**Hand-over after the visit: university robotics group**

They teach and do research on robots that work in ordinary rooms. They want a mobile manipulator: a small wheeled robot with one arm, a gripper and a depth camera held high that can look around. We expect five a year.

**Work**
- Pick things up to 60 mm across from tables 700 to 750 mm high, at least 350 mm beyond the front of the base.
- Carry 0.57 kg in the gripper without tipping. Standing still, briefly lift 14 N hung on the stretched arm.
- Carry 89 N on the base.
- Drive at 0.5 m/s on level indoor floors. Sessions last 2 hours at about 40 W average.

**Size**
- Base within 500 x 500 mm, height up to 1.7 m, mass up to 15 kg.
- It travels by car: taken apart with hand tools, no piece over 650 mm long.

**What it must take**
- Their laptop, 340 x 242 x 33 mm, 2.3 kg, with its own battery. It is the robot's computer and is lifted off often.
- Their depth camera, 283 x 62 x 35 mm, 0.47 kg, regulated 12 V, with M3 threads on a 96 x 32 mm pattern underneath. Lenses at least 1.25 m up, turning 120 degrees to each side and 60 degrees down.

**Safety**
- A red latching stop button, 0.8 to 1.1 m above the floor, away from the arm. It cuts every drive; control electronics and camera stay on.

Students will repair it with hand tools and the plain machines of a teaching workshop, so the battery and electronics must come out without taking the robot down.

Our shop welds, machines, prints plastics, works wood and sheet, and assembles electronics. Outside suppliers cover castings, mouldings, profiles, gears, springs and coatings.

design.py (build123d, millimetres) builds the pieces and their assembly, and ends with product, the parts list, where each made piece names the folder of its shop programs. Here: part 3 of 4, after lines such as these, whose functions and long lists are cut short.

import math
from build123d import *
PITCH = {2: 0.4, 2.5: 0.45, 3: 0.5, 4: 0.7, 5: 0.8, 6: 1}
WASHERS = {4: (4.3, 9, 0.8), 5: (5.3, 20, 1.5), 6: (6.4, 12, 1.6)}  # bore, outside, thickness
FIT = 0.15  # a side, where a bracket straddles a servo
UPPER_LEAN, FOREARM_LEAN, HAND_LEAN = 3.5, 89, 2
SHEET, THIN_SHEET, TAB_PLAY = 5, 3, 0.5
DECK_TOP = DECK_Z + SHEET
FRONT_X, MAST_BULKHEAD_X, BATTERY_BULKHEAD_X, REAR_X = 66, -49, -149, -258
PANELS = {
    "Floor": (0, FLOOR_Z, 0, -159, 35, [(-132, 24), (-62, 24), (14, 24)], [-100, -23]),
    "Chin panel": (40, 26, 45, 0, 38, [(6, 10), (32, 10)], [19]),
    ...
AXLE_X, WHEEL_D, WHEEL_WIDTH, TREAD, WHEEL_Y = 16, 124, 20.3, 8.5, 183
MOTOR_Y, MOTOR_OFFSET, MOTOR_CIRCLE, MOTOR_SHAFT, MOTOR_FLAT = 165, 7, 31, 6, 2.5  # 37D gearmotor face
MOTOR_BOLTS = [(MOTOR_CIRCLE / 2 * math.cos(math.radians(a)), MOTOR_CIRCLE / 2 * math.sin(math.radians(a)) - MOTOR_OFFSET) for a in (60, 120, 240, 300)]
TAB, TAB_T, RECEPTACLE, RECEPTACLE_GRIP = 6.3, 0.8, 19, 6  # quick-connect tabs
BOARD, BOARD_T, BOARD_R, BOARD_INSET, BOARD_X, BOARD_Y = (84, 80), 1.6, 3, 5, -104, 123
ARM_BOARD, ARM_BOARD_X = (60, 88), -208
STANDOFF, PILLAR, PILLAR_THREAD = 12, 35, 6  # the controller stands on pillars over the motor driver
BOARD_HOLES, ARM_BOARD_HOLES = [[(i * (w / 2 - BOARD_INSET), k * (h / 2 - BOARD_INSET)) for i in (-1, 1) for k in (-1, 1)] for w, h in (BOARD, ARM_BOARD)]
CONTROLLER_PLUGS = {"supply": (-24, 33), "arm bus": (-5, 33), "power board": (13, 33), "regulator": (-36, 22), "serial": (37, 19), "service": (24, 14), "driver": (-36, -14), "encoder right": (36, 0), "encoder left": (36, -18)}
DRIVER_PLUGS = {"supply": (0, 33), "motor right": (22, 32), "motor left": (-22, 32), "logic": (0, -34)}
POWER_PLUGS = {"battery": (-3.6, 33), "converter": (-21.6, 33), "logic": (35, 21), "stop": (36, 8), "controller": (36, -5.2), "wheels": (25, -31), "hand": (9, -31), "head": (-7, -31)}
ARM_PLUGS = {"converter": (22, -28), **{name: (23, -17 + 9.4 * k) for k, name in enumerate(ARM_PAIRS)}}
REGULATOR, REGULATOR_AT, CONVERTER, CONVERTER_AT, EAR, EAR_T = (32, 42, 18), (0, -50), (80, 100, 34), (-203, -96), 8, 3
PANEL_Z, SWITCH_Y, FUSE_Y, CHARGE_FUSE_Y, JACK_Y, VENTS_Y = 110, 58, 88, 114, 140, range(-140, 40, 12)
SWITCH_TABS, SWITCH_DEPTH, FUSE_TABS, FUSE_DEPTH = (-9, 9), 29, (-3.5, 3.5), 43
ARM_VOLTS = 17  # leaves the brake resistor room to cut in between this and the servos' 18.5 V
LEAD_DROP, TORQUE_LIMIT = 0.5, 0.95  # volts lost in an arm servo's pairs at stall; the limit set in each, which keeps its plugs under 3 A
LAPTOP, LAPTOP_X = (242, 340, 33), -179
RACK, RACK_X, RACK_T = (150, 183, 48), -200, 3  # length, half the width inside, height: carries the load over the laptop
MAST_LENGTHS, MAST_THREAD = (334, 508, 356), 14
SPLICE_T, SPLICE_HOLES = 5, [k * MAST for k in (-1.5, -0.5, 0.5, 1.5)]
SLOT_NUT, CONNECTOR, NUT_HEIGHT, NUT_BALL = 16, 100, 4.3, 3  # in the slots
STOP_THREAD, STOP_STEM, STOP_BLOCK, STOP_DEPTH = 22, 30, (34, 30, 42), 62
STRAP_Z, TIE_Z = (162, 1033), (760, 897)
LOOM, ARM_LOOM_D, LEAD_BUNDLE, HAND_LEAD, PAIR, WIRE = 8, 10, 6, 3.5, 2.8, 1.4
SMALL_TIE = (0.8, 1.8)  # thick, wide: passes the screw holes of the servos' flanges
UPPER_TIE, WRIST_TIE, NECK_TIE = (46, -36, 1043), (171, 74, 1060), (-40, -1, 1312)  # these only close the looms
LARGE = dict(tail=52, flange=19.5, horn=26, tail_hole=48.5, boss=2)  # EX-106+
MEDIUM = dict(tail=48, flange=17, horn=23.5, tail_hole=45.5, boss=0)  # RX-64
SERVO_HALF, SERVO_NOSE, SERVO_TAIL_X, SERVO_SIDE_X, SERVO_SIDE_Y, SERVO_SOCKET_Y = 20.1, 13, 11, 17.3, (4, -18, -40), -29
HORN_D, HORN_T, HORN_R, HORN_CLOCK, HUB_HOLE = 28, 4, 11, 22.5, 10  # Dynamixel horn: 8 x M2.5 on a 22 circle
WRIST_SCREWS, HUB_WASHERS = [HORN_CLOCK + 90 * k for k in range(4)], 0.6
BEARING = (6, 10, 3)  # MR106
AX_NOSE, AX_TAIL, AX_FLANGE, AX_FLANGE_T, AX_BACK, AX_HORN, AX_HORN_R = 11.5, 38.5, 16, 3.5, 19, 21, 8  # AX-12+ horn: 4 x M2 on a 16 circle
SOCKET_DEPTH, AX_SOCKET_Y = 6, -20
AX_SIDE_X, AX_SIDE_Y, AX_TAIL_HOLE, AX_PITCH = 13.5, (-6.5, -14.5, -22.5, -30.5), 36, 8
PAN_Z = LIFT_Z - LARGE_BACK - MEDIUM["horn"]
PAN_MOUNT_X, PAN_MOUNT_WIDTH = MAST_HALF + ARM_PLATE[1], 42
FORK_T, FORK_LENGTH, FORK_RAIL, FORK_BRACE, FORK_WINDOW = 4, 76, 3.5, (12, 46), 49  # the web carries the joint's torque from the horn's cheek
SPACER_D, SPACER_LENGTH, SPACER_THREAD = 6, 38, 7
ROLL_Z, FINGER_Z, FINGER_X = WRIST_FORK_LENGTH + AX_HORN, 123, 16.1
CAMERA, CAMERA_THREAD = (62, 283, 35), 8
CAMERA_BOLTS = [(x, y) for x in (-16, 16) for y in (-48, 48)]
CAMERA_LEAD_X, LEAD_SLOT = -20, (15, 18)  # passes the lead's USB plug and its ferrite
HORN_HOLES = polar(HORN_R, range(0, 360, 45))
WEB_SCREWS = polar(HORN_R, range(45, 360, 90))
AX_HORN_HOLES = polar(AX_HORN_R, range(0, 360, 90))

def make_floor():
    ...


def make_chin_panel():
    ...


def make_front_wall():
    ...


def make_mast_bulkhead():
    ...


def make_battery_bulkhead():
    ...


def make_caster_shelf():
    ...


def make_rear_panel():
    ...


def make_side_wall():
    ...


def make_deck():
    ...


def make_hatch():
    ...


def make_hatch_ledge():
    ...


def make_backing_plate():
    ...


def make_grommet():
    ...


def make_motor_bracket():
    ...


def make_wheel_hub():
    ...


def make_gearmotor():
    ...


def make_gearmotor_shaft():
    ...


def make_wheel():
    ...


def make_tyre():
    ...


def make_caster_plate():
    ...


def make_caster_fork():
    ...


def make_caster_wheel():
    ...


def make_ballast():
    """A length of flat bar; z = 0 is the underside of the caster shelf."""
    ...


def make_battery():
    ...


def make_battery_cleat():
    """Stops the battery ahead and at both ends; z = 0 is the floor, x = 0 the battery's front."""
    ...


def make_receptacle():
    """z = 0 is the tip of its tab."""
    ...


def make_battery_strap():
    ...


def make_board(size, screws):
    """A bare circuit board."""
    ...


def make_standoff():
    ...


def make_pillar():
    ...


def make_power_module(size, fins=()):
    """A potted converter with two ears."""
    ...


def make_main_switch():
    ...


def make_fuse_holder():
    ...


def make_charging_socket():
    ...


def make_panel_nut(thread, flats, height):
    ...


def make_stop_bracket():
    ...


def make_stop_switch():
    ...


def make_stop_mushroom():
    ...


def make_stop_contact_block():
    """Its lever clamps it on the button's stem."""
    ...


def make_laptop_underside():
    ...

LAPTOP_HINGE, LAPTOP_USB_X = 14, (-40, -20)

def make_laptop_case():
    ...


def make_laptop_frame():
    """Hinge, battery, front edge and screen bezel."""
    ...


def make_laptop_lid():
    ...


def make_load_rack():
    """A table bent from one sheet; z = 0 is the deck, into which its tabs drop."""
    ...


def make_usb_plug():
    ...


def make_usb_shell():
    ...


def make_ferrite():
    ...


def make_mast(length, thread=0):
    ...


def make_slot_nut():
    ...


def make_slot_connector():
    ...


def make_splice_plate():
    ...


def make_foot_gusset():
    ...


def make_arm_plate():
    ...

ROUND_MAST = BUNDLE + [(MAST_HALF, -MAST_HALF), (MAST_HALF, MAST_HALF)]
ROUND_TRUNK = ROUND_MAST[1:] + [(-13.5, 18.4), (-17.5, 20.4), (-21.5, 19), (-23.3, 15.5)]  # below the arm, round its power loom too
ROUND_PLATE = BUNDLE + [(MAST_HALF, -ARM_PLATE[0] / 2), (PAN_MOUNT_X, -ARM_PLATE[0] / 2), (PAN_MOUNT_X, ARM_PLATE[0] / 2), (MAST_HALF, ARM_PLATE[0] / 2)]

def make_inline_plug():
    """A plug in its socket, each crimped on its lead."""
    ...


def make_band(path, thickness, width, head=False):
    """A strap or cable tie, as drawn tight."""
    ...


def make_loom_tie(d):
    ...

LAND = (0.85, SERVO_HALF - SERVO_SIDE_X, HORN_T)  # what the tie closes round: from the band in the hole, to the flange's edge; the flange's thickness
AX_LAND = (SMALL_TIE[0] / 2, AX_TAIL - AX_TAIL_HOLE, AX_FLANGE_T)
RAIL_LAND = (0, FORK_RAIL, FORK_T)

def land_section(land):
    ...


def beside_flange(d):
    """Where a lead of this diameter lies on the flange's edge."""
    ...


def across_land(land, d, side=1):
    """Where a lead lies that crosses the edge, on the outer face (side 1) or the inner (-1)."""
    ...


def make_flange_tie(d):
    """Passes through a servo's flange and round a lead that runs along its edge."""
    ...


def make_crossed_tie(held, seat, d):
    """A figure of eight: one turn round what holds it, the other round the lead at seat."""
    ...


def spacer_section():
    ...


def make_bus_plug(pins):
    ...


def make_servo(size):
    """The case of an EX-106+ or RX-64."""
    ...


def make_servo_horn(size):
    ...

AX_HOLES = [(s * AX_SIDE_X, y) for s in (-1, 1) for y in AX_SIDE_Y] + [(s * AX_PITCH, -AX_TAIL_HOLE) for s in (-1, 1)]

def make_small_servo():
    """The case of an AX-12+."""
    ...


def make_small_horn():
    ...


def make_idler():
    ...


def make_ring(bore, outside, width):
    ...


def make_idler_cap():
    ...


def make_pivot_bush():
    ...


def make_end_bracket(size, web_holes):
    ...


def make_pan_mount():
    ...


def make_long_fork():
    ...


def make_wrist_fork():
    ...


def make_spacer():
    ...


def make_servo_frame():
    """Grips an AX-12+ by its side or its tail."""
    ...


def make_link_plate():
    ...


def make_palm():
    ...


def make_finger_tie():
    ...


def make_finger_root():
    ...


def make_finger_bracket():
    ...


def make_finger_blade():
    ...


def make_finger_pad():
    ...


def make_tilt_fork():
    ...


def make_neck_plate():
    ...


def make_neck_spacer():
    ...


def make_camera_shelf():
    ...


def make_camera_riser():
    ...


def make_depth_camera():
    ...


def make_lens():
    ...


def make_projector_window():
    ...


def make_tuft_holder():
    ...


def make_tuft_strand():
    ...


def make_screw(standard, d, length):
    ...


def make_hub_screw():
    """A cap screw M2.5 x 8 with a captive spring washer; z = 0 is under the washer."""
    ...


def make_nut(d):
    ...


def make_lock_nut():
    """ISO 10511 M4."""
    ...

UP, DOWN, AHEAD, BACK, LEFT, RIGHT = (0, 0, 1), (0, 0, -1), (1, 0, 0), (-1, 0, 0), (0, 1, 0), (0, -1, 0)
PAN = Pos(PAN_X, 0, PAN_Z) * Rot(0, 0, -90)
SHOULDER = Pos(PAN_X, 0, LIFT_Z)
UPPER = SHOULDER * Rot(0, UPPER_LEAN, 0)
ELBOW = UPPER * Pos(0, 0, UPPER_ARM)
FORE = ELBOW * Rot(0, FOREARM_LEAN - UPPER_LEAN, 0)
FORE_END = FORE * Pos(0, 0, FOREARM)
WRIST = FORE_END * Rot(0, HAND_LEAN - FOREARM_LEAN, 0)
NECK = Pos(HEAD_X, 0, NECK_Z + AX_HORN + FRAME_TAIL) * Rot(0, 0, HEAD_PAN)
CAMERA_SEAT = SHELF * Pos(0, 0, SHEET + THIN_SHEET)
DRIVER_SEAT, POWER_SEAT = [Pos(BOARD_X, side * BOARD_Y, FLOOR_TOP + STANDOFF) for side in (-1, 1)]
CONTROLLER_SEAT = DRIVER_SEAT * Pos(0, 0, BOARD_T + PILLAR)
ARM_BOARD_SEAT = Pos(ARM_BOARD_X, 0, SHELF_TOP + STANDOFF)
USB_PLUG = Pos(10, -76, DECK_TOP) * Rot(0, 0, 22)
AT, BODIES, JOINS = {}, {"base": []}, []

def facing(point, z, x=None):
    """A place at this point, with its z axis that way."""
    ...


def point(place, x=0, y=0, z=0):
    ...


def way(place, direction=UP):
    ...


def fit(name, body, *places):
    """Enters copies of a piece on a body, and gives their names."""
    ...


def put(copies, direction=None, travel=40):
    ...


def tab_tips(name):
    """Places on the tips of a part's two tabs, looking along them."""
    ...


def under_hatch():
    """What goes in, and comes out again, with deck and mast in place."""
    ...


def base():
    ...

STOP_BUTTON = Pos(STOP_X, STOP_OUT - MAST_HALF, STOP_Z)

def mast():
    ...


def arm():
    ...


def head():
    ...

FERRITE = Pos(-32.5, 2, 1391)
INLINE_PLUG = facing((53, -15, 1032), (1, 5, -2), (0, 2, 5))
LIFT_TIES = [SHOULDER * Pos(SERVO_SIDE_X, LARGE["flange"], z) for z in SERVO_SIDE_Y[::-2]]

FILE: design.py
LIFT_RING = LIFT_TIES[0] * beside_flange(ARM_LOOM_D) * Pos(1.2, 0, 15)  # where the lift's leads leave the loom
ELBOW_TIE = ELBOW * Pos(-SERVO_SIDE_X, LARGE["flange"], SERVO_SIDE_Y[2]) * Rot(0, 180, 0)  # behind the elbow servo
SPACER_TIE = UPPER * Pos(*WEB_SCREWS[0], FORK_LENGTH + SPACER_LENGTH / 2)
RAIL_TIE = FORE * Pos(HORN_D / 2 - FORK_RAIL, LARGE["horn"] + FIT + FORK_T, 53)
FOREARM_TIE = FORE_END * Pos(SERVO_SIDE_X, MEDIUM["flange"], SERVO_SIDE_Y[2])
HAND_TIE = WRIST * facing((AX_PITCH, AX_TAIL_HOLE, ROLL_Z + AX_FLANGE), AHEAD, LEFT)  # behind the hand
ON_SPACER = facing((0, (SPACER_D + ARM_LOOM_D) / 2 + SMALL_TIE[0], 0), AHEAD, LEFT)
ON_RAIL, ON_FOREARM = across_land(RAIL_LAND, HAND_LEAD, -1), Pos(0, 0, 2.2) * across_land(LAND, ARM_LOOM_D)
ON_HAND = facing((AX_LAND[1] + SMALL_TIE[0] + HAND_LEAD / 2, -AX_LAND[2] / 2, 0), LEFT, AHEAD)


def dressing():
    bands = [("Foot strap", STRAP_Z[0], "Lower mast-1"), ("Mast strap", STRAP_Z[1], "Upper mast-1"), ("Mast tie", TIE_Z[0], "Middle mast-1"), ("Plate tie", TIE_Z[1], "Arm plate-1")]
    steps = []
    for name, z, held in bands:
        copy = fit(name, "base", Pos(0, 0, z))
        JOINS.append([copy[0], held, "tie"])
        steps += [{"put": copy, "in_place": "tied"}]
    anchors = [*[("Flange tie", "shoulder", place, "Large servo-1") for place in LIFT_TIES], ("Elbow tie", "upper arm", ELBOW_TIE, "Large servo-2"), ("Spacer tie", "upper arm", SPACER_TIE, "Spacer-1"),
               ("Rail tie", "forearm", RAIL_TIE, "Long fork-2"), ("Forearm tie", "forearm", FOREARM_TIE, "Medium servo-2"), ("Hand tie", "hand", HAND_TIE, "Small servo-1")]
    for name, body, place, held in anchors:
        copy = fit(name, body, place)
        JOINS.append([copy[0], held, "tie"])
        steps += [{"put": copy, "in_place": "tied"}]
    rings = [("Black loom tie", "shoulder", LIFT_RING), ("Loom tie", "upper arm", facing(UPPER_TIE, (0, 1, 2))), ("Loom tie", "forearm", facing(WRIST_TIE, (0, -5, 4))), ("Neck loom tie", "base", Pos(*NECK_TIE))]
    steps += [{"put": fit(name, body, place), "in_place": "tied"} for name, body, place in rings]
    laptop = Pos(LAPTOP_X, 0, DECK_TOP)
    JOINS.extend(["Laptop underside-1", under, "rests"] for under in ("Deck-1", "Hatch-1"))
    steps += put([copy for name in ("underside", "case", "frame", "lid") for copy in fit("Laptop " + name, "base", laptop)], UP)
    steps += put(fit("Load rack", "base", Pos(RACK_X, 0, DECK_TOP)), UP)
    JOINS.append(["Load rack-1", "Deck-1", "rests"])
    return steps + put(fit("USB plug", "base", USB_PLUG) + fit("USB shell", "base", USB_PLUG), UP) + put(fit("Ferrite", "base", FERRITE), BACK) + put(fit("In-line plug", "upper arm", INLINE_PLUG), LEFT)


def copies(name, piece):
    return [place * piece for place in AT[name]]


if __name__ == "__main__":
    order = base() + mast() + arm() + head() + under_hatch() + dressing()
    bare_board = make_board(BOARD, BOARD_HOLES)
    assembly = Compound(children=[
        *copies("Floor", make_floor()),  # Floor
        *copies("Deck", make_deck()),  # Deck
        *copies("Side wall", make_side_wall()),  # Side wall
        *copies("Front wall", make_front_wall()),  # Front wall
        *copies("Chin panel", make_chin_panel()),  # Chin panel
        *copies("Mast bulkhead", make_mast_bulkhead()),  # Mast bulkhead
        *copies("Battery bulkhead", make_battery_bulkhead()),  # Battery bulkhead
        *copies("Caster shelf", make_caster_shelf()),  # Caster shelf
        *copies("Rear panel", make_rear_panel()),  # Rear panel
        *copies("Hatch", make_hatch()),  # Hatch
        *copies("Hatch ledge", make_hatch_ledge()),  # Hatch ledge
        *copies("Backing plate", make_backing_plate()),  # Backing plate
        *copies("Grommet", make_grommet()),  # Grommet
        *copies("Motor bracket", make_motor_bracket()),  # Motor bracket
        *copies("Gearmotor", make_gearmotor()),  # Gearmotor
        *copies("Gearmotor shaft", make_gearmotor_shaft()),  # Gearmotor shaft
        *copies("Wheel hub", make_wheel_hub()),  # Wheel hub
        *copies("Wheel", make_wheel()),  # Wheel
        *copies("Tyre", make_tyre()),  # Tyre
        *copies("Caster plate", make_caster_plate()),  # Caster plate
        *copies("Caster fork", make_caster_fork()),  # Caster fork
        *copies("Caster wheel", make_caster_wheel()),  # Caster wheel
        *copies("Ballast", make_ballast()),  # Ballast
        *copies("Battery", make_battery()),  # Battery
        *copies("Battery strap", make_battery_strap()),  # Battery strap

        *copies("Battery cleat", make_battery_cleat()),  # Battery cleat
        *copies("Receptacle", make_receptacle()),  # Receptacle
        *copies("Controller board", bare_board),  # Controller board
        *copies("Motor driver board", bare_board),  # Motor driver board
        *copies("Power board", bare_board),  # Power board
        *copies("Arm board", make_board(ARM_BOARD, ARM_BOARD_HOLES)),  # Arm board
        *copies("Standoff", make_standoff()),  # Standoff
        *copies("Pillar", make_pillar()),  # Pillar
        *copies("Camera regulator", make_power_module(REGULATOR)),  # Camera regulator
        *copies("Arm converter", make_power_module(CONVERTER, range(-42, 43, 7))),  # Arm converter
        *copies("Main switch", make_main_switch()),  # Main switch
        *copies("Fuse holder", make_fuse_holder()),  # Fuse holder
        *copies("Charging fuse holder", make_fuse_holder()),  # Charging fuse holder
        *copies("Charging socket", make_charging_socket()),  # Charging socket
        *copies("Panel nut", make_panel_nut(12, 15, 3)),  # Panel nut
        *copies("Stop bracket", make_stop_bracket()),  # Stop bracket
        *copies("Stop switch", make_stop_switch()),  # Stop switch
        *copies("Stop mushroom", make_stop_mushroom()),  # Stop mushroom
        *copies("Stop contact block", make_stop_contact_block()),  # Stop contact block
        *copies("Stop nut", make_panel_nut(STOP_THREAD, 26, 4)),  # Stop nut
        *copies("Laptop underside", make_laptop_underside()),  # Laptop underside
        *copies("Laptop case", make_laptop_case()),  # Laptop case
        *copies("Laptop frame", make_laptop_frame()),  # Laptop frame
        *copies("Laptop lid", make_laptop_lid()),  # Laptop lid
        *copies("Load rack", make_load_rack()),  # Load rack
        *copies("USB plug", make_usb_plug()),  # USB plug
        *copies("USB shell", make_usb_shell()),  # USB shell
        *copies("Ferrite", make_ferrite()),  # Ferrite
        *copies("Lower mast", make_mast(MAST_LENGTHS[0], MAST_THREAD)),  # Lower mast
        *copies("Middle mast", make_mast(MAST_LENGTHS[1])),  # Middle mast
        *copies("Upper mast", make_mast(MAST_LENGTHS[2])),  # Upper mast
        *copies("Splice plate", make_splice_plate()),  # Splice plate
        *copies("Foot gusset", make_foot_gusset()),  # Foot gusset
        *copies("Slot nut", make_slot_nut()),  # Slot nut
        *copies("Slot connector", make_slot_connector()),  # Slot connector
        *copies("Foot strap", make_band(ROUND_TRUNK, 2.5, 22)),  # Foot strap
        *copies("Mast strap", make_band(ROUND_MAST, 2.5, 22)),  # Mast strap
        *copies("Mast tie", make_band(ROUND_TRUNK, 1.2, 4.5, True)),  # Mast tie
        *copies("Plate tie", make_band(ROUND_PLATE, 1.2, 4.5, True)),  # Plate tie
        *copies("Loom tie", make_loom_tie(ARM_LOOM_D)),  # Loom tie
        *copies("Black loom tie", make_loom_tie(ARM_LOOM_D)),  # Black loom tie
        *copies("Neck loom tie", make_loom_tie(LOOM)),  # Neck loom tie
        *copies("Flange tie", make_flange_tie(ARM_LOOM_D)),  # Flange tie
        *copies("Elbow tie", make_flange_tie(LEAD_BUNDLE)),  # Elbow tie
        *copies("Spacer tie", make_crossed_tie(spacer_section(), ON_SPACER, ARM_LOOM_D)),  # Spacer tie
        *copies("Rail tie", make_crossed_tie(land_section(RAIL_LAND), ON_RAIL, HAND_LEAD)),  # Rail tie
        *copies("Forearm tie", make_crossed_tie(land_section(LAND), ON_FOREARM, ARM_LOOM_D)),  # Forearm tie
        *copies("Hand tie", make_crossed_tie(land_section(AX_LAND), ON_HAND, HAND_LEAD)),  # Hand tie
        *copies("Arm plate", make_arm_plate()),  # Arm plate
        *copies("Pan mount", make_pan_mount()),  # Pan mount
        *copies("Large servo", make_servo(LARGE)),  # Large servo
        *copies("Large horn", make_servo_horn(LARGE)),  # Large horn
        *copies("Medium servo", make_servo(MEDIUM)),  # Medium servo
        *copies("Medium horn", make_servo_horn(MEDIUM)),  # Medium horn
        *copies("Small servo", make_small_servo()),  # Small servo
        *copies("Small horn", make_small_horn()),  # Small horn
        *copies("RS-485 plug", make_bus_plug(4)),  # RS-485 plug
        *copies("TTL plug", make_bus_plug(3)),  # TTL plug
        *copies("In-line plug", make_inline_plug()),  # In-line plug
        *copies("Large end bracket", make_end_bracket(LARGE, HORN_HOLES)),  # Large end bracket
        *copies("Medium end bracket", make_end_bracket(MEDIUM, WEB_SCREWS)),  # Medium end bracket
        *copies("Long fork", make_long_fork()),  # Long fork
        *copies("Wrist fork", make_wrist_fork()),  # Wrist fork
        *copies("Spacer", make_spacer()),  # Spacer
        *copies("Idler", make_idler()),  # Idler
        *copies("Idler bearing outer", make_ring(7.8, *BEARING[1:])),  # Idler bearing outer
        *copies("Idler bearing inner", make_ring(BEARING[0], 7.75, BEARING[2])),  # Idler bearing inner
        *copies("Idler cap", make_idler_cap()),  # Idler cap
        *copies("Servo frame", make_servo_frame()),  # Servo frame
        *copies("Link plate", make_link_plate()),  # Link plate
        *copies("Palm", make_palm()),  # Palm
        *copies("Finger tie", make_finger_tie()),  # Finger tie
        *copies("Finger root", make_finger_root()),  # Finger root
        *copies("Finger bracket", make_finger_bracket()),  # Finger bracket
        *copies("Finger blade", make_finger_blade()),  # Finger blade
        *copies("Finger pad", make_finger_pad()),  # Finger pad
        *copies("Pivot bush", make_pivot_bush()),  # Pivot bush
        *copies("Neck plate", make_neck_plate()),  # Neck plate
        *copies("Neck spacer", make_neck_spacer()),  # Neck spacer
        *copies("Tilt fork", make_tilt_fork()),  # Tilt fork
        *copies("Camera shelf", make_camera_shelf()),  # Camera shelf
        *copies("Camera riser", make_camera_riser()),  # Camera riser
        *copies("Depth camera", make_depth_camera()),  # Depth camera
        *copies("Projector window", make_projector_window()),  # Projector window
        *copies("Camera lens", make_lens()),  # Camera lens
        *copies("Tuft holder", make_tuft_holder()),  # Tuft holder
        *copies("Tuft strand", make_tuft_strand()),  # Tuft strand
        *copies("Wall screw", make_screw("ISO7380", 4, 16)),  # Wall screw
        *copies("Deck screw", make_screw("ISO10642", 4, 16)),  # Deck screw
        *copies("Backing screw", make_screw("ISO10642", 4, 10)),  # Backing screw
        *copies("Hull nut", make_nut(4)),  # Hull nut
        *copies("Bracket screw", make_screw("ISO7380", 4, 10)),  # Bracket screw
        *copies("Drive screw", make_screw("ISO7380", 4, 10)),  # Drive screw
        *copies("Hull washer", make_ring(*WASHERS[4])),  # Hull washer
        *copies("Unit screw", make_screw("ISO7380", 4, 16)),  # Unit screw
        *copies("Unit nut", make_lock_nut()),  # Unit nut
        *copies("Motor screw", make_screw("ISO7380", 3, 8)),  # Motor screw
        *copies("Board screw", make_screw("ISO7380", 3, 6)),  # Board screw
        *copies("Standoff screw", make_screw("ISO7380", 3, 10)),  # Standoff screw
        *copies("Set screw", make_screw("ISO4026", 4, 6)),  # Set screw
        *copies("Wheel washer", make_ring(*WASHERS[5])),  # Wheel washer
        *copies("Wheel screw", make_screw("ISO7380", 5, 10)),  # Wheel screw
        *copies("Mast screw", make_screw("ISO7380", 6, 12)),  # Mast screw
        *copies("Connector screw", make_screw("ISO4026", 6, 6)),  # Connector screw
        *copies("Stop screw", make_screw("ISO7380", 6, 10)),  # Stop screw
        *copies("Foot screw", make_screw("ISO7380", 6, 16)),  # Foot screw
        *copies("Plate washer", make_ring(*WASHERS[6])),  # Plate washer
        *copies("Plate screw", make_screw("ISO4762", 6, 18)),  # Plate screw
        *copies("Neck washer", make_ring(*WASHERS[6])),  # Neck washer
        *copies("Neck screw", make_screw("ISO7380", 6, 20)),  # Neck screw
        *copies("Arm screw", make_screw("ISO7380", 2.5, 6)),  # Arm screw
        *copies("Web screw", make_screw("ISO7380", 2.5, 10)),  # Web screw
        *copies("Hub screw", make_hub_screw()),  # Hub screw
        *copies("Forearm nut", make_nut(2.5)),  # Forearm nut
        *copies("Pivot screw", make_screw("ISO7380", 3, 10)),  # Pivot screw
        *copies("Bush screw", make_screw("ISO7380", 3, 14)),  # Bush screw
        *copies("Camera screw", make_screw("ISO7380", 3, 14)),  # Camera screw
        *copies("Frame screw", make_screw("ISO7045", 2, 6)),  # Frame screw
        *copies("Horn screw", make_screw("ISO7045", 2, 8)),  # Horn screw
        *copies("Shelf screw", make_screw("ISO7045", 2, 10)),  # Shelf screw
        *copies("Frame nut", make_nut(2)),  # Frame nut
        *copies("Plastic screw", make_screw("TAPPING", 2.2, 9.5)),  # Plastic screw
        *copies("Blade screw", make_screw("TAPPING", 2.2, 6.5)),  # Blade screw
    ])

    def made(names, material, finish):
        return {name: {"folder": name.lower().replace(" ", "_"), "material": material, "finish": finish} for name in names}

    def bought(name, finish, material, grams, threads=(), **more):
        return {"bought": name, "finish": finish, "material": material, "grams": grams, **({"threads": list(threads)} if threads else {}), **more}

    def tapped(d, points, z0, z1, male=False, pitch=None):
        return [{"male": male, "d": d, "pitch": pitch or PITCH[d], "from": [x, y, z0], "to": [x, y, z1]} for x, y in points]

    def servo_threads(size):
        flange, back = size["flange"], BEARING[2] - size["horn"]
        tail, sides = [(s * SERVO_TAIL_X, -size["tail_hole"]) for s in (-1, 1)], [(s * SERVO_SIDE_X, SERVO_SIDE_Y[2]) for s in (-1, 1)]
        threads = [tapped(2.5, points, s * flange, s * (flange - depth)) for points, depth in ((tail, 5), (sides, HORN_T)) for s in (-1, 1)]
        return sum(threads, tapped(3, [(0, 0)], back, back + 7))

    def hinge(name, parent, body, place, axis, limits=None, **more):
        return {"name": name, "type": "hinge", "on": parent, "moves": body, "at": point(place), "axis": way(place, axis), **({"range": limits} if limits else {}), **more}

    def servo_drive(joint, fixed, moving, stall, rpm, supply=1, limit=1):
        """stall and rpm are the catalogue's; supply is the servo's voltage over the catalogue's."""
        return {"joint": joint, "by": [fixed, moving], "rated": round(supply * stall / 2, 2), "peak": round(limit * supply * stall, 1), "speed": round(6 * limit * supply * rpm), "brake": False}

    def cable(d, *way_points, finish="black rubber"):
        """Way points are (body, point), or a bare point on the body before; the cable runs through them without a kink."""
        bodies, points = [], []
        for entry in way_points:
            named = isinstance(entry[0], str)
            bodies.append(entry[0] if named else bodies[-1] if bodies else "base")
            points.append(Vector(*(entry[1] if named else entry)))
        legs = [(b - a).normalized() for a, b in zip(points, points[1:])]
        ways = [legs[0], *[(a + b).normalized() for a, b in zip(legs, legs[1:])], legs[-1]]
        return {"d": d, "finish": finish, "through": [[body, [round(v, 2) for v in p], [round(v, 4) for v in w]] for body, p, w in zip(bodies, points, ways)]}

    BLACK, ORANGE, SILVER, DARK_STEEL = "#1c1c1e plastic", "#f0641e plastic", "aluminium", "blackened steel"
    EX106 = "smart servo Dynamixel EX-106+, 184:1, 12-bit magnetic encoder, RS-485, 12 to 18.5 V"
    RX64 = "smart servo Dynamixel RX-64, 200:1, potentiometer, RS-485, 12 to 18.5 V"
    AX12 = "smart servo Dynamixel AX-12+, 254:1, potentiometer, TTL, 12 V"
    GEARMOTOR = "DC gear motor 37D 12 V 100:1, 100 rpm, with quadrature encoder"
    WHEEL, CASTER_UNIT, COMPUTER = "wheel 124 x 20, 1/2 inch hexagon bore, rubber tread", "swivel caster 60 x 22, plate 50 x 66", "laptop 14 inch, with its own battery"
    KINECT, MR106, PLUG = "depth camera Kinect 12 V, without its foot", "ball bearing MR106ZZ 6 x 10 x 3", "USB A plug of the programming lead, with its converter moulded in"
    STOP = "emergency stop button for a 22 hole, mushroom 40, latching, turn to release"
    SCREWS = {"Wall screw": "ISO7380 M4x16", "Deck screw": "ISO10642 M4x16", "Backing screw": "ISO10642 M4x10", "Hull nut": "ISO4032 M4", "Mast screw": "ISO7380 M6x12",
              "Foot screw": "ISO7380 M6x16", "Plate screw": "ISO4762 M6x18", "Camera screw": "ISO7380 M3x14", "Bush screw": "ISO7380 M3x14", "Set screw": "ISO4026 M4x6",
              "Neck washer": "ISO7089 M6", "Stop screw": "ISO7380 M6x10"}
    BRIGHT_SCREWS = {"Bracket screw": "ISO7380 M4x10", "Drive screw": "ISO7380 M4x10", "Hull washer": "ISO7089 M4", "Unit screw": "ISO7380 M4x16", "Unit nut": "ISO10511 M4", "Motor screw": "ISO7380 M3x8", "Board screw": "ISO7380 M3x6",
                     "Standoff screw": "ISO7380 M3x10", "Wheel screw": "ISO7380 M5x10", "Plate washer": "ISO7089 M6", "Neck screw": "ISO7380 M6x20", "Arm screw": "ISO7380 M2.5x6",
                     "Forearm nut": "ISO4032 M2.5", "Pivot screw": "ISO7380 M3x10", "Frame screw": "ISO7045 M2x6", "Horn screw": "ISO7045 M2x8", "Shelf screw": "ISO7045 M2x10",
                     "Frame nut": "ISO4032 M2", "Plastic screw": "TAPPING 2.2x9.5", "Blade screw": "TAPPING 2.2x6.5", "Web screw": "ISO7380 M2.5x10", "Connector screw": "ISO4026 M6x6"}
    pieces = {
        **made([*PANELS, "Deck", "Hatch", "Hatch ledge", "Battery cleat", "Side wall", "Neck plate", "Neck spacer", "Camera shelf", "Camera riser", "Link plate", "Finger tie"], "ABS", "#262628 plastic"),
        **made(["Servo frame", "Palm", "Tuft holder"], "ABS", BLACK),
        **made(["Finger root", "Tilt fork"], "ABS", ORANGE),
        **made(["Tuft strand"], "TPU", "#ff8a28 plastic"),
        **made(["Finger bracket", "Finger blade"], "ABS", "#b4bcc8 plastic"),
        **made(["Finger pad"], "rubber NBR", "#a4aab4 rubber"),
        **made(["Pivot bush"], "acetal (POM)", BLACK),
        **made(["Motor bracket", "Large end bracket", "Medium end bracket", "Long fork", "Wrist fork", "Load rack"], "aluminium 5052-H32", SILVER),
        **made(["Pan mount", "Stop bracket"], "aluminium 5052-H32", "#1c1c1e anodised aluminium"),
        **made(["Backing plate", "Splice plate", "Wheel hub", "Spacer", "Idler"], "aluminium 6061-T6", SILVER),
        **made(["Arm plate"], "aluminium 6061-T6", "#303030 anodised aluminium"),
        **made(["Lower mast", "Middle mast", "Upper mast", "Foot gusset"], "aluminium 6063-T6", SILVER),
        **made(["Idler cap"], "stainless steel 303", "stainless steel"),
        **made(["Ballast"], "steel C45", "zinc steel"),
        **made(["Controller board", "Motor driver board", "Power board", "Arm board"], "FR4", "green"),
        "Large servo": bought(EX106, BLACK, "PA6-GF30", 142, servo_threads(LARGE)),
        "Large horn": bought(EX106, "#c9c2a4 anodised aluminium", "aluminium 6061-T6", 12, tapped(2.5, HORN_HOLES, LARGE["horn"], LARGE["horn"] - HORN_T)),
        "Medium servo": bought(RX64, BLACK, "PA6-GF30", 114, servo_threads(MEDIUM)),
        "Medium horn": bought(RX64, SILVER, "aluminium 6061-T6", 11, tapped(2.5, HORN_HOLES, MEDIUM["horn"], MEDIUM["horn"] - HORN_T)),
        "Small servo": bought(AX12, BLACK, "PA6-GF30", 51, tapped(2, AX_HOLES, AX_FLANGE, AX_FLANGE - AX_FLANGE_T) + tapped(2, AX_HOLES, -AX_FLANGE, AX_FLANGE_T - AX_FLANGE) + tapped(3, [(0, 0)], -AX_BACK, 8 - AX_BACK)),
        "Small horn": bought(AX12, BLACK, "PA6-GF30", 4, tapped(2, AX_HORN_HOLES, AX_HORN, AX_FLANGE + 0.5)),
        "Idler bearing outer": bought(MR106, "steel", "bearing steel 100Cr6", 0.5),
        "Idler bearing inner": bought(MR106, "steel", "bearing steel 100Cr6", 0.3),
        "Gearmotor": bought(GEARMOTOR, "zinc steel", "steel", 203, tapped(3, MOTOR_BOLTS, 0, -5)),
        "Gearmotor shaft": bought(GEARMOTOR, "steel", "steel C45", 7),
        "Wheel": bought(WHEEL, BLACK, "PP", 75),
        "Tyre": bought(WHEEL, "#f57c2c rubber", "TPE", 60),
        "Caster plate": bought(CASTER_UNIT, "zinc steel", "steel", 85),
        "Caster fork": bought(CASTER_UNIT, "zinc steel", "steel", 70),
        "Caster wheel": bought(CASTER_UNIT, BLACK, "PP", 55),
        "Battery": bought("lithium iron phosphate battery 12.8 V 8 Ah, 151 x 65 x 94, with protection board, 50 A for 10 s", "#303234 plastic", "ABS", 1000),
        "Grommet": bought("rubber grommet for a 26 hole in an 11 panel", "black rubber", "rubber EPDM", 3),
        "Battery strap": bought("hook-and-loop strap 20 mm", "black fabric", "fabric", 10),
        "Receptacle": bought("insulated 6.3 quick-connect receptacle for 4 to 6 mm2, crimped on its lead", "#e0c020 plastic", "brass C260", 2),
        "Foot strap": bought("hook-and-loop strap 22 mm", "black fabric", "fabric", 4),
        "Mast strap": bought("hook-and-loop strap 22 mm", "black fabric", "fabric", 4),
        "Mast tie": bought("cable tie 4.5 mm", BLACK, "PA6", 1),
        "Plate tie": bought("cable tie 4.5 mm", BLACK, "PA6", 1),
        **{name: bought("cable tie 2.5 mm", "#d8d6cc plastic", "PA6", 0.3) for name in ("Loom tie", "Neck loom tie")},
        **{name + " tie": bought("cable tie 1.8 mm, 80 N", "#d8d6cc plastic", "PA6", 0.2) for name in ("Flange", "Elbow", "Spacer", "Rail", "Forearm", "Hand")},
        "Black loom tie": bought("cable tie 2.5 mm", BLACK, "PA6", 0.3),
        "RS-485 plug": bought("keyed 4-pin plug, 2.5 pitch, 3 A, crimped on its lead", "#e4e0d0 plastic", "PA6", 0.5),
        "TTL plug": bought("keyed 3-pin plug, 2.5 pitch, crimped on its lead", "#e4e0d0 plastic", "PA6", 0.4),
        "In-line plug": bought("keyed 3-pin in-line plug and socket, 3 pitch, 5 A, crimped on their leads", "#e4e0d0 plastic", "PA6", 1.5),
        "Pillar": bought("hexagon standoff M3 x 35, male and female", "aluminium", "aluminium 6061-T6", 2.5, tapped(3, [(0, 0)], PILLAR, PILLAR - PILLAR_THREAD) + tapped(3, [(0, 0)], 0, -PILLAR_THREAD, True)),
        "Standoff": bought("hexagon standoff M3 x 12, tapped through", "brass", "brass C360", 2, tapped(3, [(0, 0)], 0, STANDOFF)),
        "Camera regulator": bought("buck-boost regulator module, 9 to 15 V in, 12 V 2 A out", BLACK, "ABS", 45),
        "Arm converter": bought(f"step-up converter module, potted, 10 to 15 V in, {ARM_VOLTS} V 20 A out, within 2 %, current-limited", SILVER, "aluminium A380", 480),
        "Main switch": bought("toggle switch 12 V DC 50 A", "zinc steel", "steel", 25, tapped(12, [(0, 0)], 0, 11, True, 1)),
        "Fuse holder": bought("panel fuse holder with 30 A time-lag fuse 6.3 x 32", BLACK, "bakelite", 12, tapped(12, [(0, 0)], 0, -12, True, 1)),
        "Charging fuse holder": bought("panel fuse holder with 5 A fuse 6.3 x 32", BLACK, "bakelite", 12, tapped(12, [(0, 0)], 0, -12, True, 1)),
        "Charging socket": bought("panel charging socket 5.5 x 2.1, 5 A", "nickel", "brass C360", 7, tapped(12, [(0, 0)], 0, -11, True, 1)),
        "Panel nut": bought("panel nut M12 x 1, 15 across flats", "nickel", "brass C360", 2, tapped(12, [(0, 0)], 0, 3, False, 1)),
        "Stop switch": bought(STOP, BLACK, "PA6", 15, tapped(STOP_THREAD, [(0, 0)], 0, -14, True, 1)),
        "Stop mushroom": bought(STOP, "#d01c18 plastic", "PA6", 12),
        "Stop contact block": bought("clamp-on contact block of the stop button, normally closed, forced opening, 24 V 3 A", "#b83830 plastic", "PA6", 22),
        "Stop nut": bought("panel nut M22 x 1, 26 across flats", BLACK, "PA6", 2, tapped(STOP_THREAD, [(0, 0)], 0, 4, False, 1)),
        "Laptop underside": bought(COMPUTER, BLACK, "PC-ABS", 500),
        "Laptop case": bought(COMPUTER, "#9c9ca0 paint", "PC-ABS", 950),
        "Laptop frame": bought(COMPUTER, "#2c2c30 plastic", "PC-ABS", 450),
        "Laptop lid": bought(COMPUTER, "#8e8c86 paint", "aluminium 5052-H32", 400),
        "USB plug": bought(PLUG, BLACK, "PVC", 4),
        "USB shell": bought(PLUG, "nickel", "steel", 1),
        "Ferrite": bought("ferrite sleeve 13 x 30 on the camera lead", BLACK, "PVC", 10),
        "Depth camera": bought(KINECT, "#0e0e10 plastic", "ABS", 470, tapped(3, CAMERA_BOLTS, 0, CAMERA_THREAD)),
        "Projector window": bought(KINECT, "#6f8f84 plastic", "acrylic", 1),
        "Camera lens": bought(KINECT, "#24282c plastic", "acrylic", 1),
        "Slot nut": bought("T-slot nut M6 with spring ball, 10 series", DARK_STEEL, "steel", 5, tapped(6, [(0, 0)], 0, -NUT_HEIGHT)),
        "Slot connector": bought("in-slot straight connector 100 long, 4 x M6, 10 series", "zinc steel", "steel", 33, tapped(6, [(0, y) for y in SPLICE_HOLES], 0, -NUT_HEIGHT)),
        "Hub screw": bought("socket cap screw M2.5 x 8 with captive spring washer", "zinc steel", "steel", 0.6, tapped(2.5, [(0, 0)], 0, HUB_WASHERS - 8, True)),
        "Wheel washer": bought("penny washer M5, 20 x 1.5", DARK_STEEL, "steel", 3),
        **{name: {"bought": size, "finish": DARK_STEEL} for name, size in SCREWS.items()},
        **{name: {"bought": size, "finish": "zinc steel"} for name, size in BRIGHT_SCREWS.items()},
    }

    def plug(board, name, rise=30, shift=(0, 0)):
        """Way points that leave a board's plug straight up."""
        seat, plugs = {"controller": (CONTROLLER_SEAT, CONTROLLER_PLUGS), "driver": (DRIVER_SEAT, DRIVER_PLUGS), "power": (POWER_SEAT, POWER_PLUGS), "arm": (ARM_BOARD_SEAT, ARM_PLUGS)}[board]
        return [point(seat, plugs[name][0] + shift[0], plugs[name][1] + shift[1], BOARD_T + z) for z in (1, rise)]

    def crimp(name, tab):
        """Way points that leave the receptacle on a tab."""
        return [point(tab_tips(name)[tab], 0, 0, z) for z in (5, RECEPTACLE - RECEPTACLE_GRIP)]

    def coil(centre, u, v, step, turns):
        """Spare cable in loops, each a step on from the last."""
        return [[c + a * math.cos(k * math.pi / 4) + b * math.sin(k * math.pi / 4) + s * k / 8 for c, a, b, s in zip(centre, u, v, step)] for k in range(round(8 * turns) + 1)]

    def at(body, place, *points):
        return [(body, point(place, *p)) for p in points]

    RED = "red plastic"
    CHARGE_IN, CHARGE_OUT = [(REAR_X - SHEET + FUSE_DEPTH, CHARGE_FUSE_Y, PANEL_Z + z) for z in FUSE_TABS[::-1]]
    converter_lead = lambda x, z: [(x, CONVERTER_AT[1] + CONVERTER[1] / 2 + y, z) for y in (0, 8)]
    regulator_lead = lambda side: [(-10, REGULATOR_AT[1] + side * (REGULATOR[1] / 2 + y), 38 + y / 5) for y in (0, 11)]
    LOWER_LOOM = [(-25, -4, 132), (-19, -2, 162), (-19, -2, 186), (-26, 0, 262), (-26, 0, 355), (-31, 0, 446), (-31, 0, 537), (-25, 0, 650), (-19, -1, 762), (-19, 2, 805)]
    UNDER_DECK = [(-66, -6, 96), (-44, -4, 94), (-28, -4, 108)]
    FROM_TAIL = [(-178, 46, 122), (-171, 70, 116), (-152, 86, 109), (-120, 87, 106), (-90, 84, 102), (-70, 62, 97), (-62, 36, 94), (-47, 16, 95), (-32, 7, 106)]
    POWER_LOOM = [(-27, 5, 122), (-26, 6, 138), (-20, 12, 151), (-18, 15, 163), (-18, 15, 186), (-16, 19, 260), (-16, 19, 520), (-17, 17, 680), (-18, 15, TIE_Z[0] + 2)]  # behind the mast
    TRUNK = [*FROM_TAIL, *POWER_LOOM]
    UPPER_LOOM = [(-19, 2, 850), (-19, -1, 899), (-27, -1, 936), (-34, -1, 973), (-29, -1, 1003), (-19, -1, 1032), (-19, -1, 1056), (-21, -1, 1072), (-29, -1, 1103), (-32, -1, 1146), (-25, -1, 1181),
                  (-18, -1, 1225), (-23, -1, 1252), (-35, -1, 1282), (-40, -1, 1304), NECK_TIE, (-39.5, -0.5, 1317)]
    STOP_LEAD = [(-62, 12, 860), (-36, 12, 834), (-24, 14, 798)]
    TO_PAN = [(-15, 17, 782), (-6, 20, 806), (6, 28, 834), (17, 33, 853)]
    PAN_LEFT = [(32, 38, 861), (45, 35, PAN_Z), *at("base", PAN, (-26, SERVO_SOCKET_Y, 0), (-19, SERVO_SOCKET_Y, 0))]
    BEHIND_PAN = [(25, 29, 861), *[(PAN_MOUNT_X + 4.7, y, PAN_Z) for y in (19, 0, -19)], (31, -29, 863), (41, -33, 864)]  # between the servo's tail and its mount
    # The service loops, from tie to tie. Each is an eighth longer, or more, than the way round its joint at either end of the range
    PAN_LOOP = [(-20, 18, 783), (-24, 27, 803), (-27, 40, 819), (-25, 57, 833), (-15, 72, 845), (3, 82, 853), (24, 82, 857), (43, 73, 858), (58, 57, 857), (72, 41, 858), ("shoulder", (89, 30, 865)), (100, 21, 881)]
    LIFT_REAR_LOOP = [(46, -37, 865), (42, -53, 870), (39, -68, 879), (36, -78, 893), (33, -79, 910), (34, -71, 925), (37, -57, 934), (41, -40, 936), ("shoulder", (45, -23, 933)), (49, -9, 925)]
    ON_LIFT = [*[point(LIFT_TIES[0] * beside_flange(ARM_LOOM_D), 0, 0, z) for z in (-6, 0)], point(LIFT_RING), *[point(LIFT_TIES[1] * beside_flange(ARM_LOOM_D), 0, 0, z) for z in (-8, 0)]]
    LIFT_LOOP = [(100, 16, 960), ("upper arm", (90, 11, 972)), (77, 2, 979), (68, -11, 985), (61, -24, 993), (54, -35, 1003), (49, -41, 1017), (47, -40, 1032), UPPER_TIE, (46, -33, 1048)]
    ON_ELBOW = [(46, -21, 1056), (49, -4, 1058), (56, 11, 1060), *[point(ELBOW_TIE * beside_flange(LEAD_BUNDLE), 0, 0, z) for z in (4, 0)]]
    ELBOW_LOOP = [(58, 5, 1025), (67, 14, 1029), (79, 17, 1034), point(SPACER_TIE * ON_SPACER), (107, 21, 1033), (120, 34, 1023), (129, 49, 1015), ("forearm", (141, 62, 1008)), (155, 75, 1008), (166, 85, 1018), (172, 88, 1035), (172, 82, 1052),
                  WRIST_TIE, (171, 63, 1066), (173, 47, 1069), (177, 32, 1076), point(FOREARM_TIE * ON_FOREARM)]  # clear of the hand when it folds under
    WRIST_LOOP = [(178, 26, 1107), (171, 35, 1121), (160, 49, 1128), (156, 65, 1130), (159, 81, 1132), (170, 93, 1132), ("wrist", (186, 98, 1133)), (202, 94, 1134), (214, 83, 1137), (222, 70, 1143), ("hand", (226, 56, 1152)), (227, 45, 1165),
                  point(HAND_TIE * ON_HAND)]
    ARM_LOOM = [*TRUNK, *PAN_LOOP, *ON_LIFT, *LIFT_LOOP]
    HAND_SPLICE, HEAD_SPLICE = at("hand", WRIST, (8, 42, 74)), (-36, 3, 1327)
    NECK_LOOM = [(-35, 24, 1346), (-28, 46, 1358), (-8, 58, 1374), ("neck", (19, 52, 1393)), (41, 30, 1408)]
    CAMERA_LEAD = [*at("head", CAMERA_SEAT, (CAMERA_LEAD_X, 0, 0), (CAMERA_LEAD_X, 0, -9), (CAMERA_LEAD_X - 12, -4, -25)), ("base", (-12, 50, 1427)), (-32, 48, 1429), (-36, 22, 1428), (-33, 5, 1418), point(FERRITE, 0, 0, 15), point(FERRITE, 0, 0, -15),
                   (-34, 5, 1362), (-42, 12, 1335), (-42, 10, 1315), (-34, 8, 1267), (-28, 8, 1214), (-23, 8, 1161), (-19, 7, 1097), (-18, 7, 1044), (-25, 8, 1015), (-27, 8, 975), (-24, 8, 930), (-18, 7, 899), (-18, 7, 762), (-22, 8, 680),
                   (-30, 8, 604), (-43, 8, 535), (-35, 8, 456), (-48, 8, 381), (-31, 8, 317), (-22, 8, 215), (-18, 7, 184), (-20, 7, 162)]
    laptop_usb = lambda k: [(LAPTOP_X + LAPTOP_USB_X[k], LAPTOP[1] / 2 + y, DECK_TOP + 16.5) for y in (12, -8)]
    socket = lambda body, link, side: at(body, link, *[(side * x, 0, SERVO_SOCKET_Y) for x in (19, 23)])
    pair = lambda name: [*plug("arm", name, 13), (-184, ARM_PLUGS[name][1] + 10, 125)]
    LIFT_REAR = at("shoulder", SHOULDER, (-26, -2, SERVO_SOCKET_Y + 5), (-19, 0, SERVO_SOCKET_Y))
    ELBOW_REAR = at("upper arm", ELBOW, (-26, 16, -33), (-32, 10, -29), (-31, 2, -29), (-25, 0, -29), (-19, 0, SERVO_SOCKET_Y))
    round_elbow = lambda z: at("upper arm", ELBOW, (-21, 20.5, z - 1), (-13, 24.5, z), (14, 24.5, z), (26, 19, z))  # flat on the servo's back cover
    wrist_lead = lambda a, b: [*at("upper arm", ELBOW, (36, a - 6, b - 28)), (135 + 2 * b, a - 26, 1075 + b), (144 - 3 * a + b, a - 47, 1064 + 3 * b), (155 + 2 * b, a - 45, 1064 - 3 * a), ("forearm", (150 + 2 * b - a, a - 17, 1073)), (141 + 2 * b, a + 11, 1083),
                               *at("forearm", RAIL_TIE * ON_RAIL, (a, b, 5), (a, b, -4)), *at("forearm", FORE, (a + 3, 21, 57 + b), (a, 26, 59 + b), (a, 33, 60 + b), (a, 41, 71 + b), (a, 37, 88 + b), (a, 26, 93 + b), (a, 18, 93 + b))]

    # Supply, all from the 12.8 V 8 Ah lithium battery: one 4 mm2 lead on each of its tabs, through the 30 A time-lag fuse and the 50 A main switch to the power board's XT60 plug.
    # Full work draws about 21 A; with every motor stalled at once it is 44 A, for the seconds until the servos' and the controller's cut-outs act.
    #   Stop button, normally closed -> two-core lead -> the coils of the power board's two 40 A relays, which feed every drive. Controller and camera stay on
    #       The controller reads the button's contact and the arm relay's output on one analogue input (over 3.1 V: running; under 1.9 V: stop pressed), and the second relay's output on another.
    #       Unless it reads running, it turns off every servo's torque and both bridges; if an output is still live once the wheels stand with the stop pressed, a contact is welded, and it refuses to run
    #   12 V, 24 A at stall: arm relay, which closes only when the second relay has charged the converter through 1.5 ohms -> 25 A fuse -> XT60 plug -> arm converter
    #   17 V, 9.5 A with 14 N on the stretched arm, 15.4 A with all four servos stalled: arm converter, 20 A -> arm board, whose brake resistor cuts in at 18.15 V and has a thermal fuse
    #       -> six 3 A fuses, each with a 10 A plug and a pair of 0.34 mm2 to one 3 A servo plug. Pan and wrist flex, 2.1 A at stall, have one pair each; lift and elbow, 5.6 A at stall, have two of like length,
    #       2.8 A in each, so that if one plug backs out the other's fuse opens under a heavy load. Only the RS-485 data pair is chained from servo to servo
    #   12 V, 11 A with both wheels stalled: second relay -> 15 A fuse -> XT30 plug -> motor driver, two bridges of 30 A MOSFETs with brake and current sense -> a 2.6 A resetting fuse, a 10 A plug and a two-core lead for each wheel motor
    #   12 V, 4.5 A and 3 A at stall: second relay -> 5 A and 3 A fuses -> 10 A plugs -> TTL hand bus (roll, fingers) and head bus (pan, tilt); each servo is spliced to its bus, so its plug carries 1.5 A
    #   12 V, 1.6 A: a 3 A fuse ahead of the relays -> their coils, and the controller; its regulator gives 5 V, 0.2 A to its processor and to the encoders, each of which has a lead of its own
    #   12 V regulated, 1.1 A: a 2 A resetting fuse on the controller -> camera regulator -> depth camera. The laptop has its own battery, and USB leads to camera and controller
    #   14.6 V from the lithium battery's own charger, with the main switch off: charging socket -> its own 5 A fuse -> the battery's side of the switch; its two thin leads are crimped in with thick ones
    cables = [
        cable(4, *crimp("Battery", 0), (-140, 82, 123), (-148, 96, 118), (-164, 102, 115), (-182, 95, 114), (-196, 89, 113.5), *crimp("Fuse holder", 0)[::-1], finish=RED),
        cable(4, *crimp("Fuse holder", 1), (-196, 84, 105.5), (-191, 73, 103.5), (-197, 61, 101.5), *crimp("Main switch", 1)[::-1], finish=RED),
        cable(4, *crimp("Main switch", 0), (-198, 64, 121), (-184, 86, 123), (-173, 112, 116), (-152, 130, 110), (-126, 142, 106), (-107, 153, 90), *plug("power", "battery", shift=(3.6, 0))[::-1], finish=RED),
        cable(4, *crimp("Battery", 1), (-95, 86, 124), (-100, 116, 116), (-109, 146, 96), *plug("power", "battery", shift=(-3.6, 0))[::-1]),
        cable(4, *plug("power", "converter", shift=(-3.6, 0)), (-132, 148, 91), (-144, 127, 101), (-165, 104, 101), (-173, 70, 98), (-173, 20, 97), *converter_lead(-173, 97)[::-1], finish=RED),
        cable(4, *plug("power", "converter", shift=(3.6, 0)), (-125, 146, 90), (-140, 120, 101), (-160, 99, 101), (-167, 68, 98), (-167, 20, 97), *converter_lead(-167, 97)[::-1]),
        *[cable(3.5, *converter_lead(x, 108), *[point(ARM_BOARD_SEAT, ARM_PLUGS["converter"][0] + u, ARM_PLUGS["converter"][1] + y + v, 6) for u, v in ((13 + y, -2), (5, 0), (0, 0))], finish=colour) for x, y, colour in ((-169, -2.5, "black rubber"), (-165, 2.5, RED))],
        cable(2, *crimp("Fuse holder", 1), (-199, 92, 108), (-197, 103, 111), (-205, 113, 113.5), CHARGE_IN, finish=RED),
        cable(2, (-242, JACK_Y, PANEL_Z - 3.5), (-215, 139, 105), (-203, 127, 104), (-208, 116, 106), CHARGE_OUT, finish=RED),
        cable(2, (-242, JACK_Y, PANEL_Z + 3.5), (-200, JACK_Y, 115), (-150, 130, 118), (-112, 112, 122), (-97, 86, 125), *crimp("Battery", 1)[::-1]),
        *[cable(WIRE, *[point(STOP_BUTTON, x, 0, z - STOP_DEPTH) for x, z in ((side * 9, 6), (side * 9, -3), (4 + side, -18))], STOP_LEAD[0]) for side in (-1, 1)],

        cable(PAIR, *STOP_LEAD, *TRUNK[:4:-1], (-72, 92, 90), (-69, 120, 76), *plug("power", "stop", 16)[::-1]),
        # From the power board to the driver and the controller, across the front of the battery
        cable(5, *plug("power", "wheels", 20), (-78, 84, 78), (-77, 60, 84), (-76, -50, 72), (-77, -78, 68), (-88, -96, 70), (-102, -95, 63), *plug("driver", "supply", 8)[::-1], finish=RED),
        cable(3, *plug("power", "logic", 24), (-66, 132, 86), (-62, 90, 102), (-62, 60, 112), (-62, -60, 114), (-84, -86, 114), (-118, -90, 112), *plug("controller", "supply", 20)[::-1], finish=RED),
        cable(3, *plug("power", "controller", 24), (-70, 106, 86), (-74, 76, 106), (-74, 50, 112), (-74, -56, 110), (-86, -82, 107), *plug("controller", "power board", 14)[::-1]),
        cable(3.5, *plug("controller", "driver", 10), (-138, -146, 103), (-130, -162, 102), (-120, -168, 86), (-110, -166, 70), *plug("driver", "logic", 12)[::-1]),
        cable(4, *plug("driver", "motor right", 10), (-76, -96, 63), (-58, -100, 66), (-36, -88, 66), (-14, -74, 64), (6, -71, 60), (16, -82, 58), (AXLE_X, 72 - MOTOR_Y, 58)),
        cable(4, *plug("driver", "motor left", 10), (-120, -97, 65), (-98, -106, 71), (-68, -101, 71), (-58, -78, 64), (-60, -46, 58), (-44, -18, 56), (-24, 30, 58), (-8, 62, 60), (8, 72, 59), (16, 83, 58), (AXLE_X, MOTOR_Y - 72, 58)),
        cable(3, *plug("controller", "encoder right", 12), (-58, -120, 99), (-40, -112, 86), (-26, -96, 62), (-8, -76, 54), (7, -75, 50), (13, -84, 50), (13, 72 - MOTOR_Y, 50)),
        cable(3, *plug("controller", "encoder left", 12), (-58, -138, 99), (-40, -122, 90), (-34, -60, 60), (-32, 40, 50), (-10, 68, 52), (7, 74, 50), (13, 84, 50), (13, MOTOR_Y - 72, 50)),
        cable(3, *plug("controller", "regulator", 12), (-128, -103, 101), (-85, -99, 101), (-52, -96, 92), (-24, -97, 58), (-12, -92, 44), *regulator_lead(-1)[::-1], finish=RED),
        cable(3, *regulator_lead(1), (-15, -6, 50), (-28, 4, 80), (-34, 7, 108), (-34, 7, 130), (-28, 7, 148), *[("base", p) for p in CAMERA_LEAD[:3:-1]], *CAMERA_LEAD[3::-1]),
        cable(4.5, *CAMERA_LEAD, (-30, 14, 148), (-38, 48, 139), *coil((4, 98, 138), (-50, 0, 0), (0, 52, 0), (1, -1, 4.8), 2), (-44, 150, 152), (-62, 188, 146), (-120, 198, 140), (-170, 204, 144), (-194, 200, 150), *laptop_usb(1)),
        cable(4, *plug("controller", "serial", 10), (-60, -99, 102), (-44, -80, 104), (-40, -50, 102), (-38, -16, 104), (-36, 1, 122), (-36, 1, 150), *coil((-64, 14, 183), (24, 0, -8), (0, 50, 4), (-2, -3, 4.5), 2),
              (-38, 36, 188), (-46, 84, 186), (-64, 118, 198), (-82, 96, 212), (-84, 58, 210), (-68, 44, 200), (-48, 70, 180), (-50, 130, 176), (-80, 178, 168), (-130, 196, 166), (-165, 208, 181), (-196, 216, 183), (-218, 216, 170), (-220, 200, 155), *laptop_usb(0)),
        cable(4, *plug("controller", "service", 12), (-70, -110, 104), (-48, -102, 105), (-35, -64, 107), (-33, -24, 108), (-33, -7, 124), (-33, -8, 141), (-29, -24, 152), (-16, -44, 144), point(USB_PLUG, 0, 24, 4), point(USB_PLUG, 0, 14, 4)),
        # The arm's power: a pair of 0.34 mm2 for each plug, from its own fuse; a pair is two single wires, and bends as they do
        cable(PAIR, *pair("pan"), *TRUNK, *TO_PAN, *PAN_LEFT, finish=RED),
        cable(PAIR, *pair("lift rear"), *TRUNK, *TO_PAN, *BEHIND_PAN, (45, -42, 866), *LIFT_REAR_LOOP[1:], *LIFT_REAR),
        cable(PAIR, *pair("lift front"), *TRUNK, *PAN_LOOP, *ON_LIFT[:2], (107, 15, 910), (111, 8, 913), (108, 1, 913), *socket("shoulder", SHOULDER, 1)[::-1]),
        cable(PAIR, *pair("elbow rear"), *ARM_LOOM, *ON_ELBOW, *ELBOW_REAR),
        cable(PAIR, *pair("elbow front"), *ARM_LOOM, *ON_ELBOW, *round_elbow(-33), *at("upper arm", ELBOW, (31, 8, -31), (29, 1, -29)), *socket("upper arm", ELBOW, 1)[::-1]),
        *[cable(WIRE, *pair("wrist"), *ARM_LOOM, *ON_ELBOW, *round_elbow(b - 29), *wrist_lead(0.8, b)) for b in (-0.8, 0.8)],
        # Their looms, and the bundles that leave them
        cable(ARM_LOOM_D, *ARM_LOOM),
        cable(ARM_LOOM_D, *LIFT_REAR_LOOP),
        cable(LEAD_BUNDLE, POWER_LOOM[-1], *TO_PAN),
        cable(LEAD_BUNDLE, ("upper arm", LIFT_LOOP[-1]), *ON_ELBOW),
        # The arm's RS-485 pair, from the controller through pan, lift and elbow to the wrist
        cable(2, *plug("controller", "arm bus", 16), (-100, -86, 104), (-78, -74, 103), (-70, -30, 98), *UNDER_DECK, *LOWER_LOOM[:-1], (-18, 9, 776), *TO_PAN[1:], *PAN_LEFT),
        cable(2, *at("base", PAN, (19, SERVO_SOCKET_Y, 0), (25, SERVO_SOCKET_Y, 0)), *LIFT_REAR_LOOP, *LIFT_REAR),
        cable(2, *socket("shoulder", SHOULDER, 1), (107, 4, 916), (105, 14, 925), *ON_LIFT[-2:], *LIFT_LOOP, *ON_ELBOW, *ELBOW_REAR),
        *[cable(WIRE, *at("upper arm", ELBOW, (19, -0.8, b - 29), (27, -1.5, b - 29)), *wrist_lead(-0.8, b)) for b in (-0.8, 0.8)],
        cable(4.5, *at("forearm", FORE, (3, 21, 57), (0, 26, 59), (0, 33, 60))),  # a sleeve guards the wrist's four wires in the fork's window
        cable(LOOM, *UNDER_DECK[1:], *LOWER_LOOM, *UPPER_LOOM),
        # The hand's TTL bus, with a plug behind the spacers
        cable(HAND_LEAD, *plug("power", "hand", 24), (-90, 88, 82), (-74, 72, 89), (-68, 30, 88), (-52, 4, 88), *UNDER_DECK[-1:], *LOWER_LOOM[:-1], (-18, 9, 776), *PAN_LOOP, *ON_LIFT, *LIFT_LOOP[:-2], (48, -34, 1038), (50, -27, 1037), point(INLINE_PLUG, 0, 0, -8)),
        cable(HAND_LEAD, ("upper arm", point(INLINE_PLUG, 0, 0, 8)), *ELBOW_LOOP, *WRIST_LOOP, *HAND_SPLICE),
        cable(ARM_LOOM_D, ("upper arm", ELBOW_LOOP[0]), *ELBOW_LOOP[1:]),
        cable(2.5, *HAND_SPLICE, *at("hand", WRIST, (7, 38, 80), (5, 29, 82), (5, 22.3, 79.5), (5, 20, 74), (5, 20, 71))),
        *[cable(2.5, *HAND_SPLICE, *at("hand", WRIST, (4 + side * 7, 48, 84), (side * 11, 49, 97), (side * 11, 40, 103), (side * 11, 32, 103))) for side in (-1, 1)],
        # The head's TTL bus
        cable(3, *plug("power", "head", 24), (-104, 88, 84), (-78, 78, 94), (-72, 30, 92), (-54, 2, 92), *UNDER_DECK[-1:], *LOWER_LOOM, *UPPER_LOOM, HEAD_SPLICE),
        cable(2.5, UPPER_LOOM[-1], HEAD_SPLICE, (-28, 5, 1332), (-16, 5, 1331), (-10.3, 5, 1333.3), (-8, 5, 1339), (-8, 5, 1342)),
        cable(2.5, UPPER_LOOM[-1], HEAD_SPLICE, *NECK_LOOM, *at("neck", NECK, (5, 30, -19), (5, 17, AX_SOCKET_Y))),
        cable(7, *NECK_LOOM),
    ]

    ELBOW_BEND, WRIST_BEND = FOREARM_LEAN - UPPER_LEAN, HAND_LEAN - FOREARM_LEAN
    FINGER_SHUT, FINGER_OPEN = 17, -75
    ARM_SUPPLY = ((ARM_VOLTS - LEAD_DROP) / 18.5, TORQUE_LIMIT)
    ASIDE = {"shoulder pan": -90}  # the arm leans right back only when it is turned away from the mast
    product = {
        "name": "Maxwell mobile manipulator robot",
        "yearly": 5,
        "pieces": pieces,
        "bodies": BODIES,
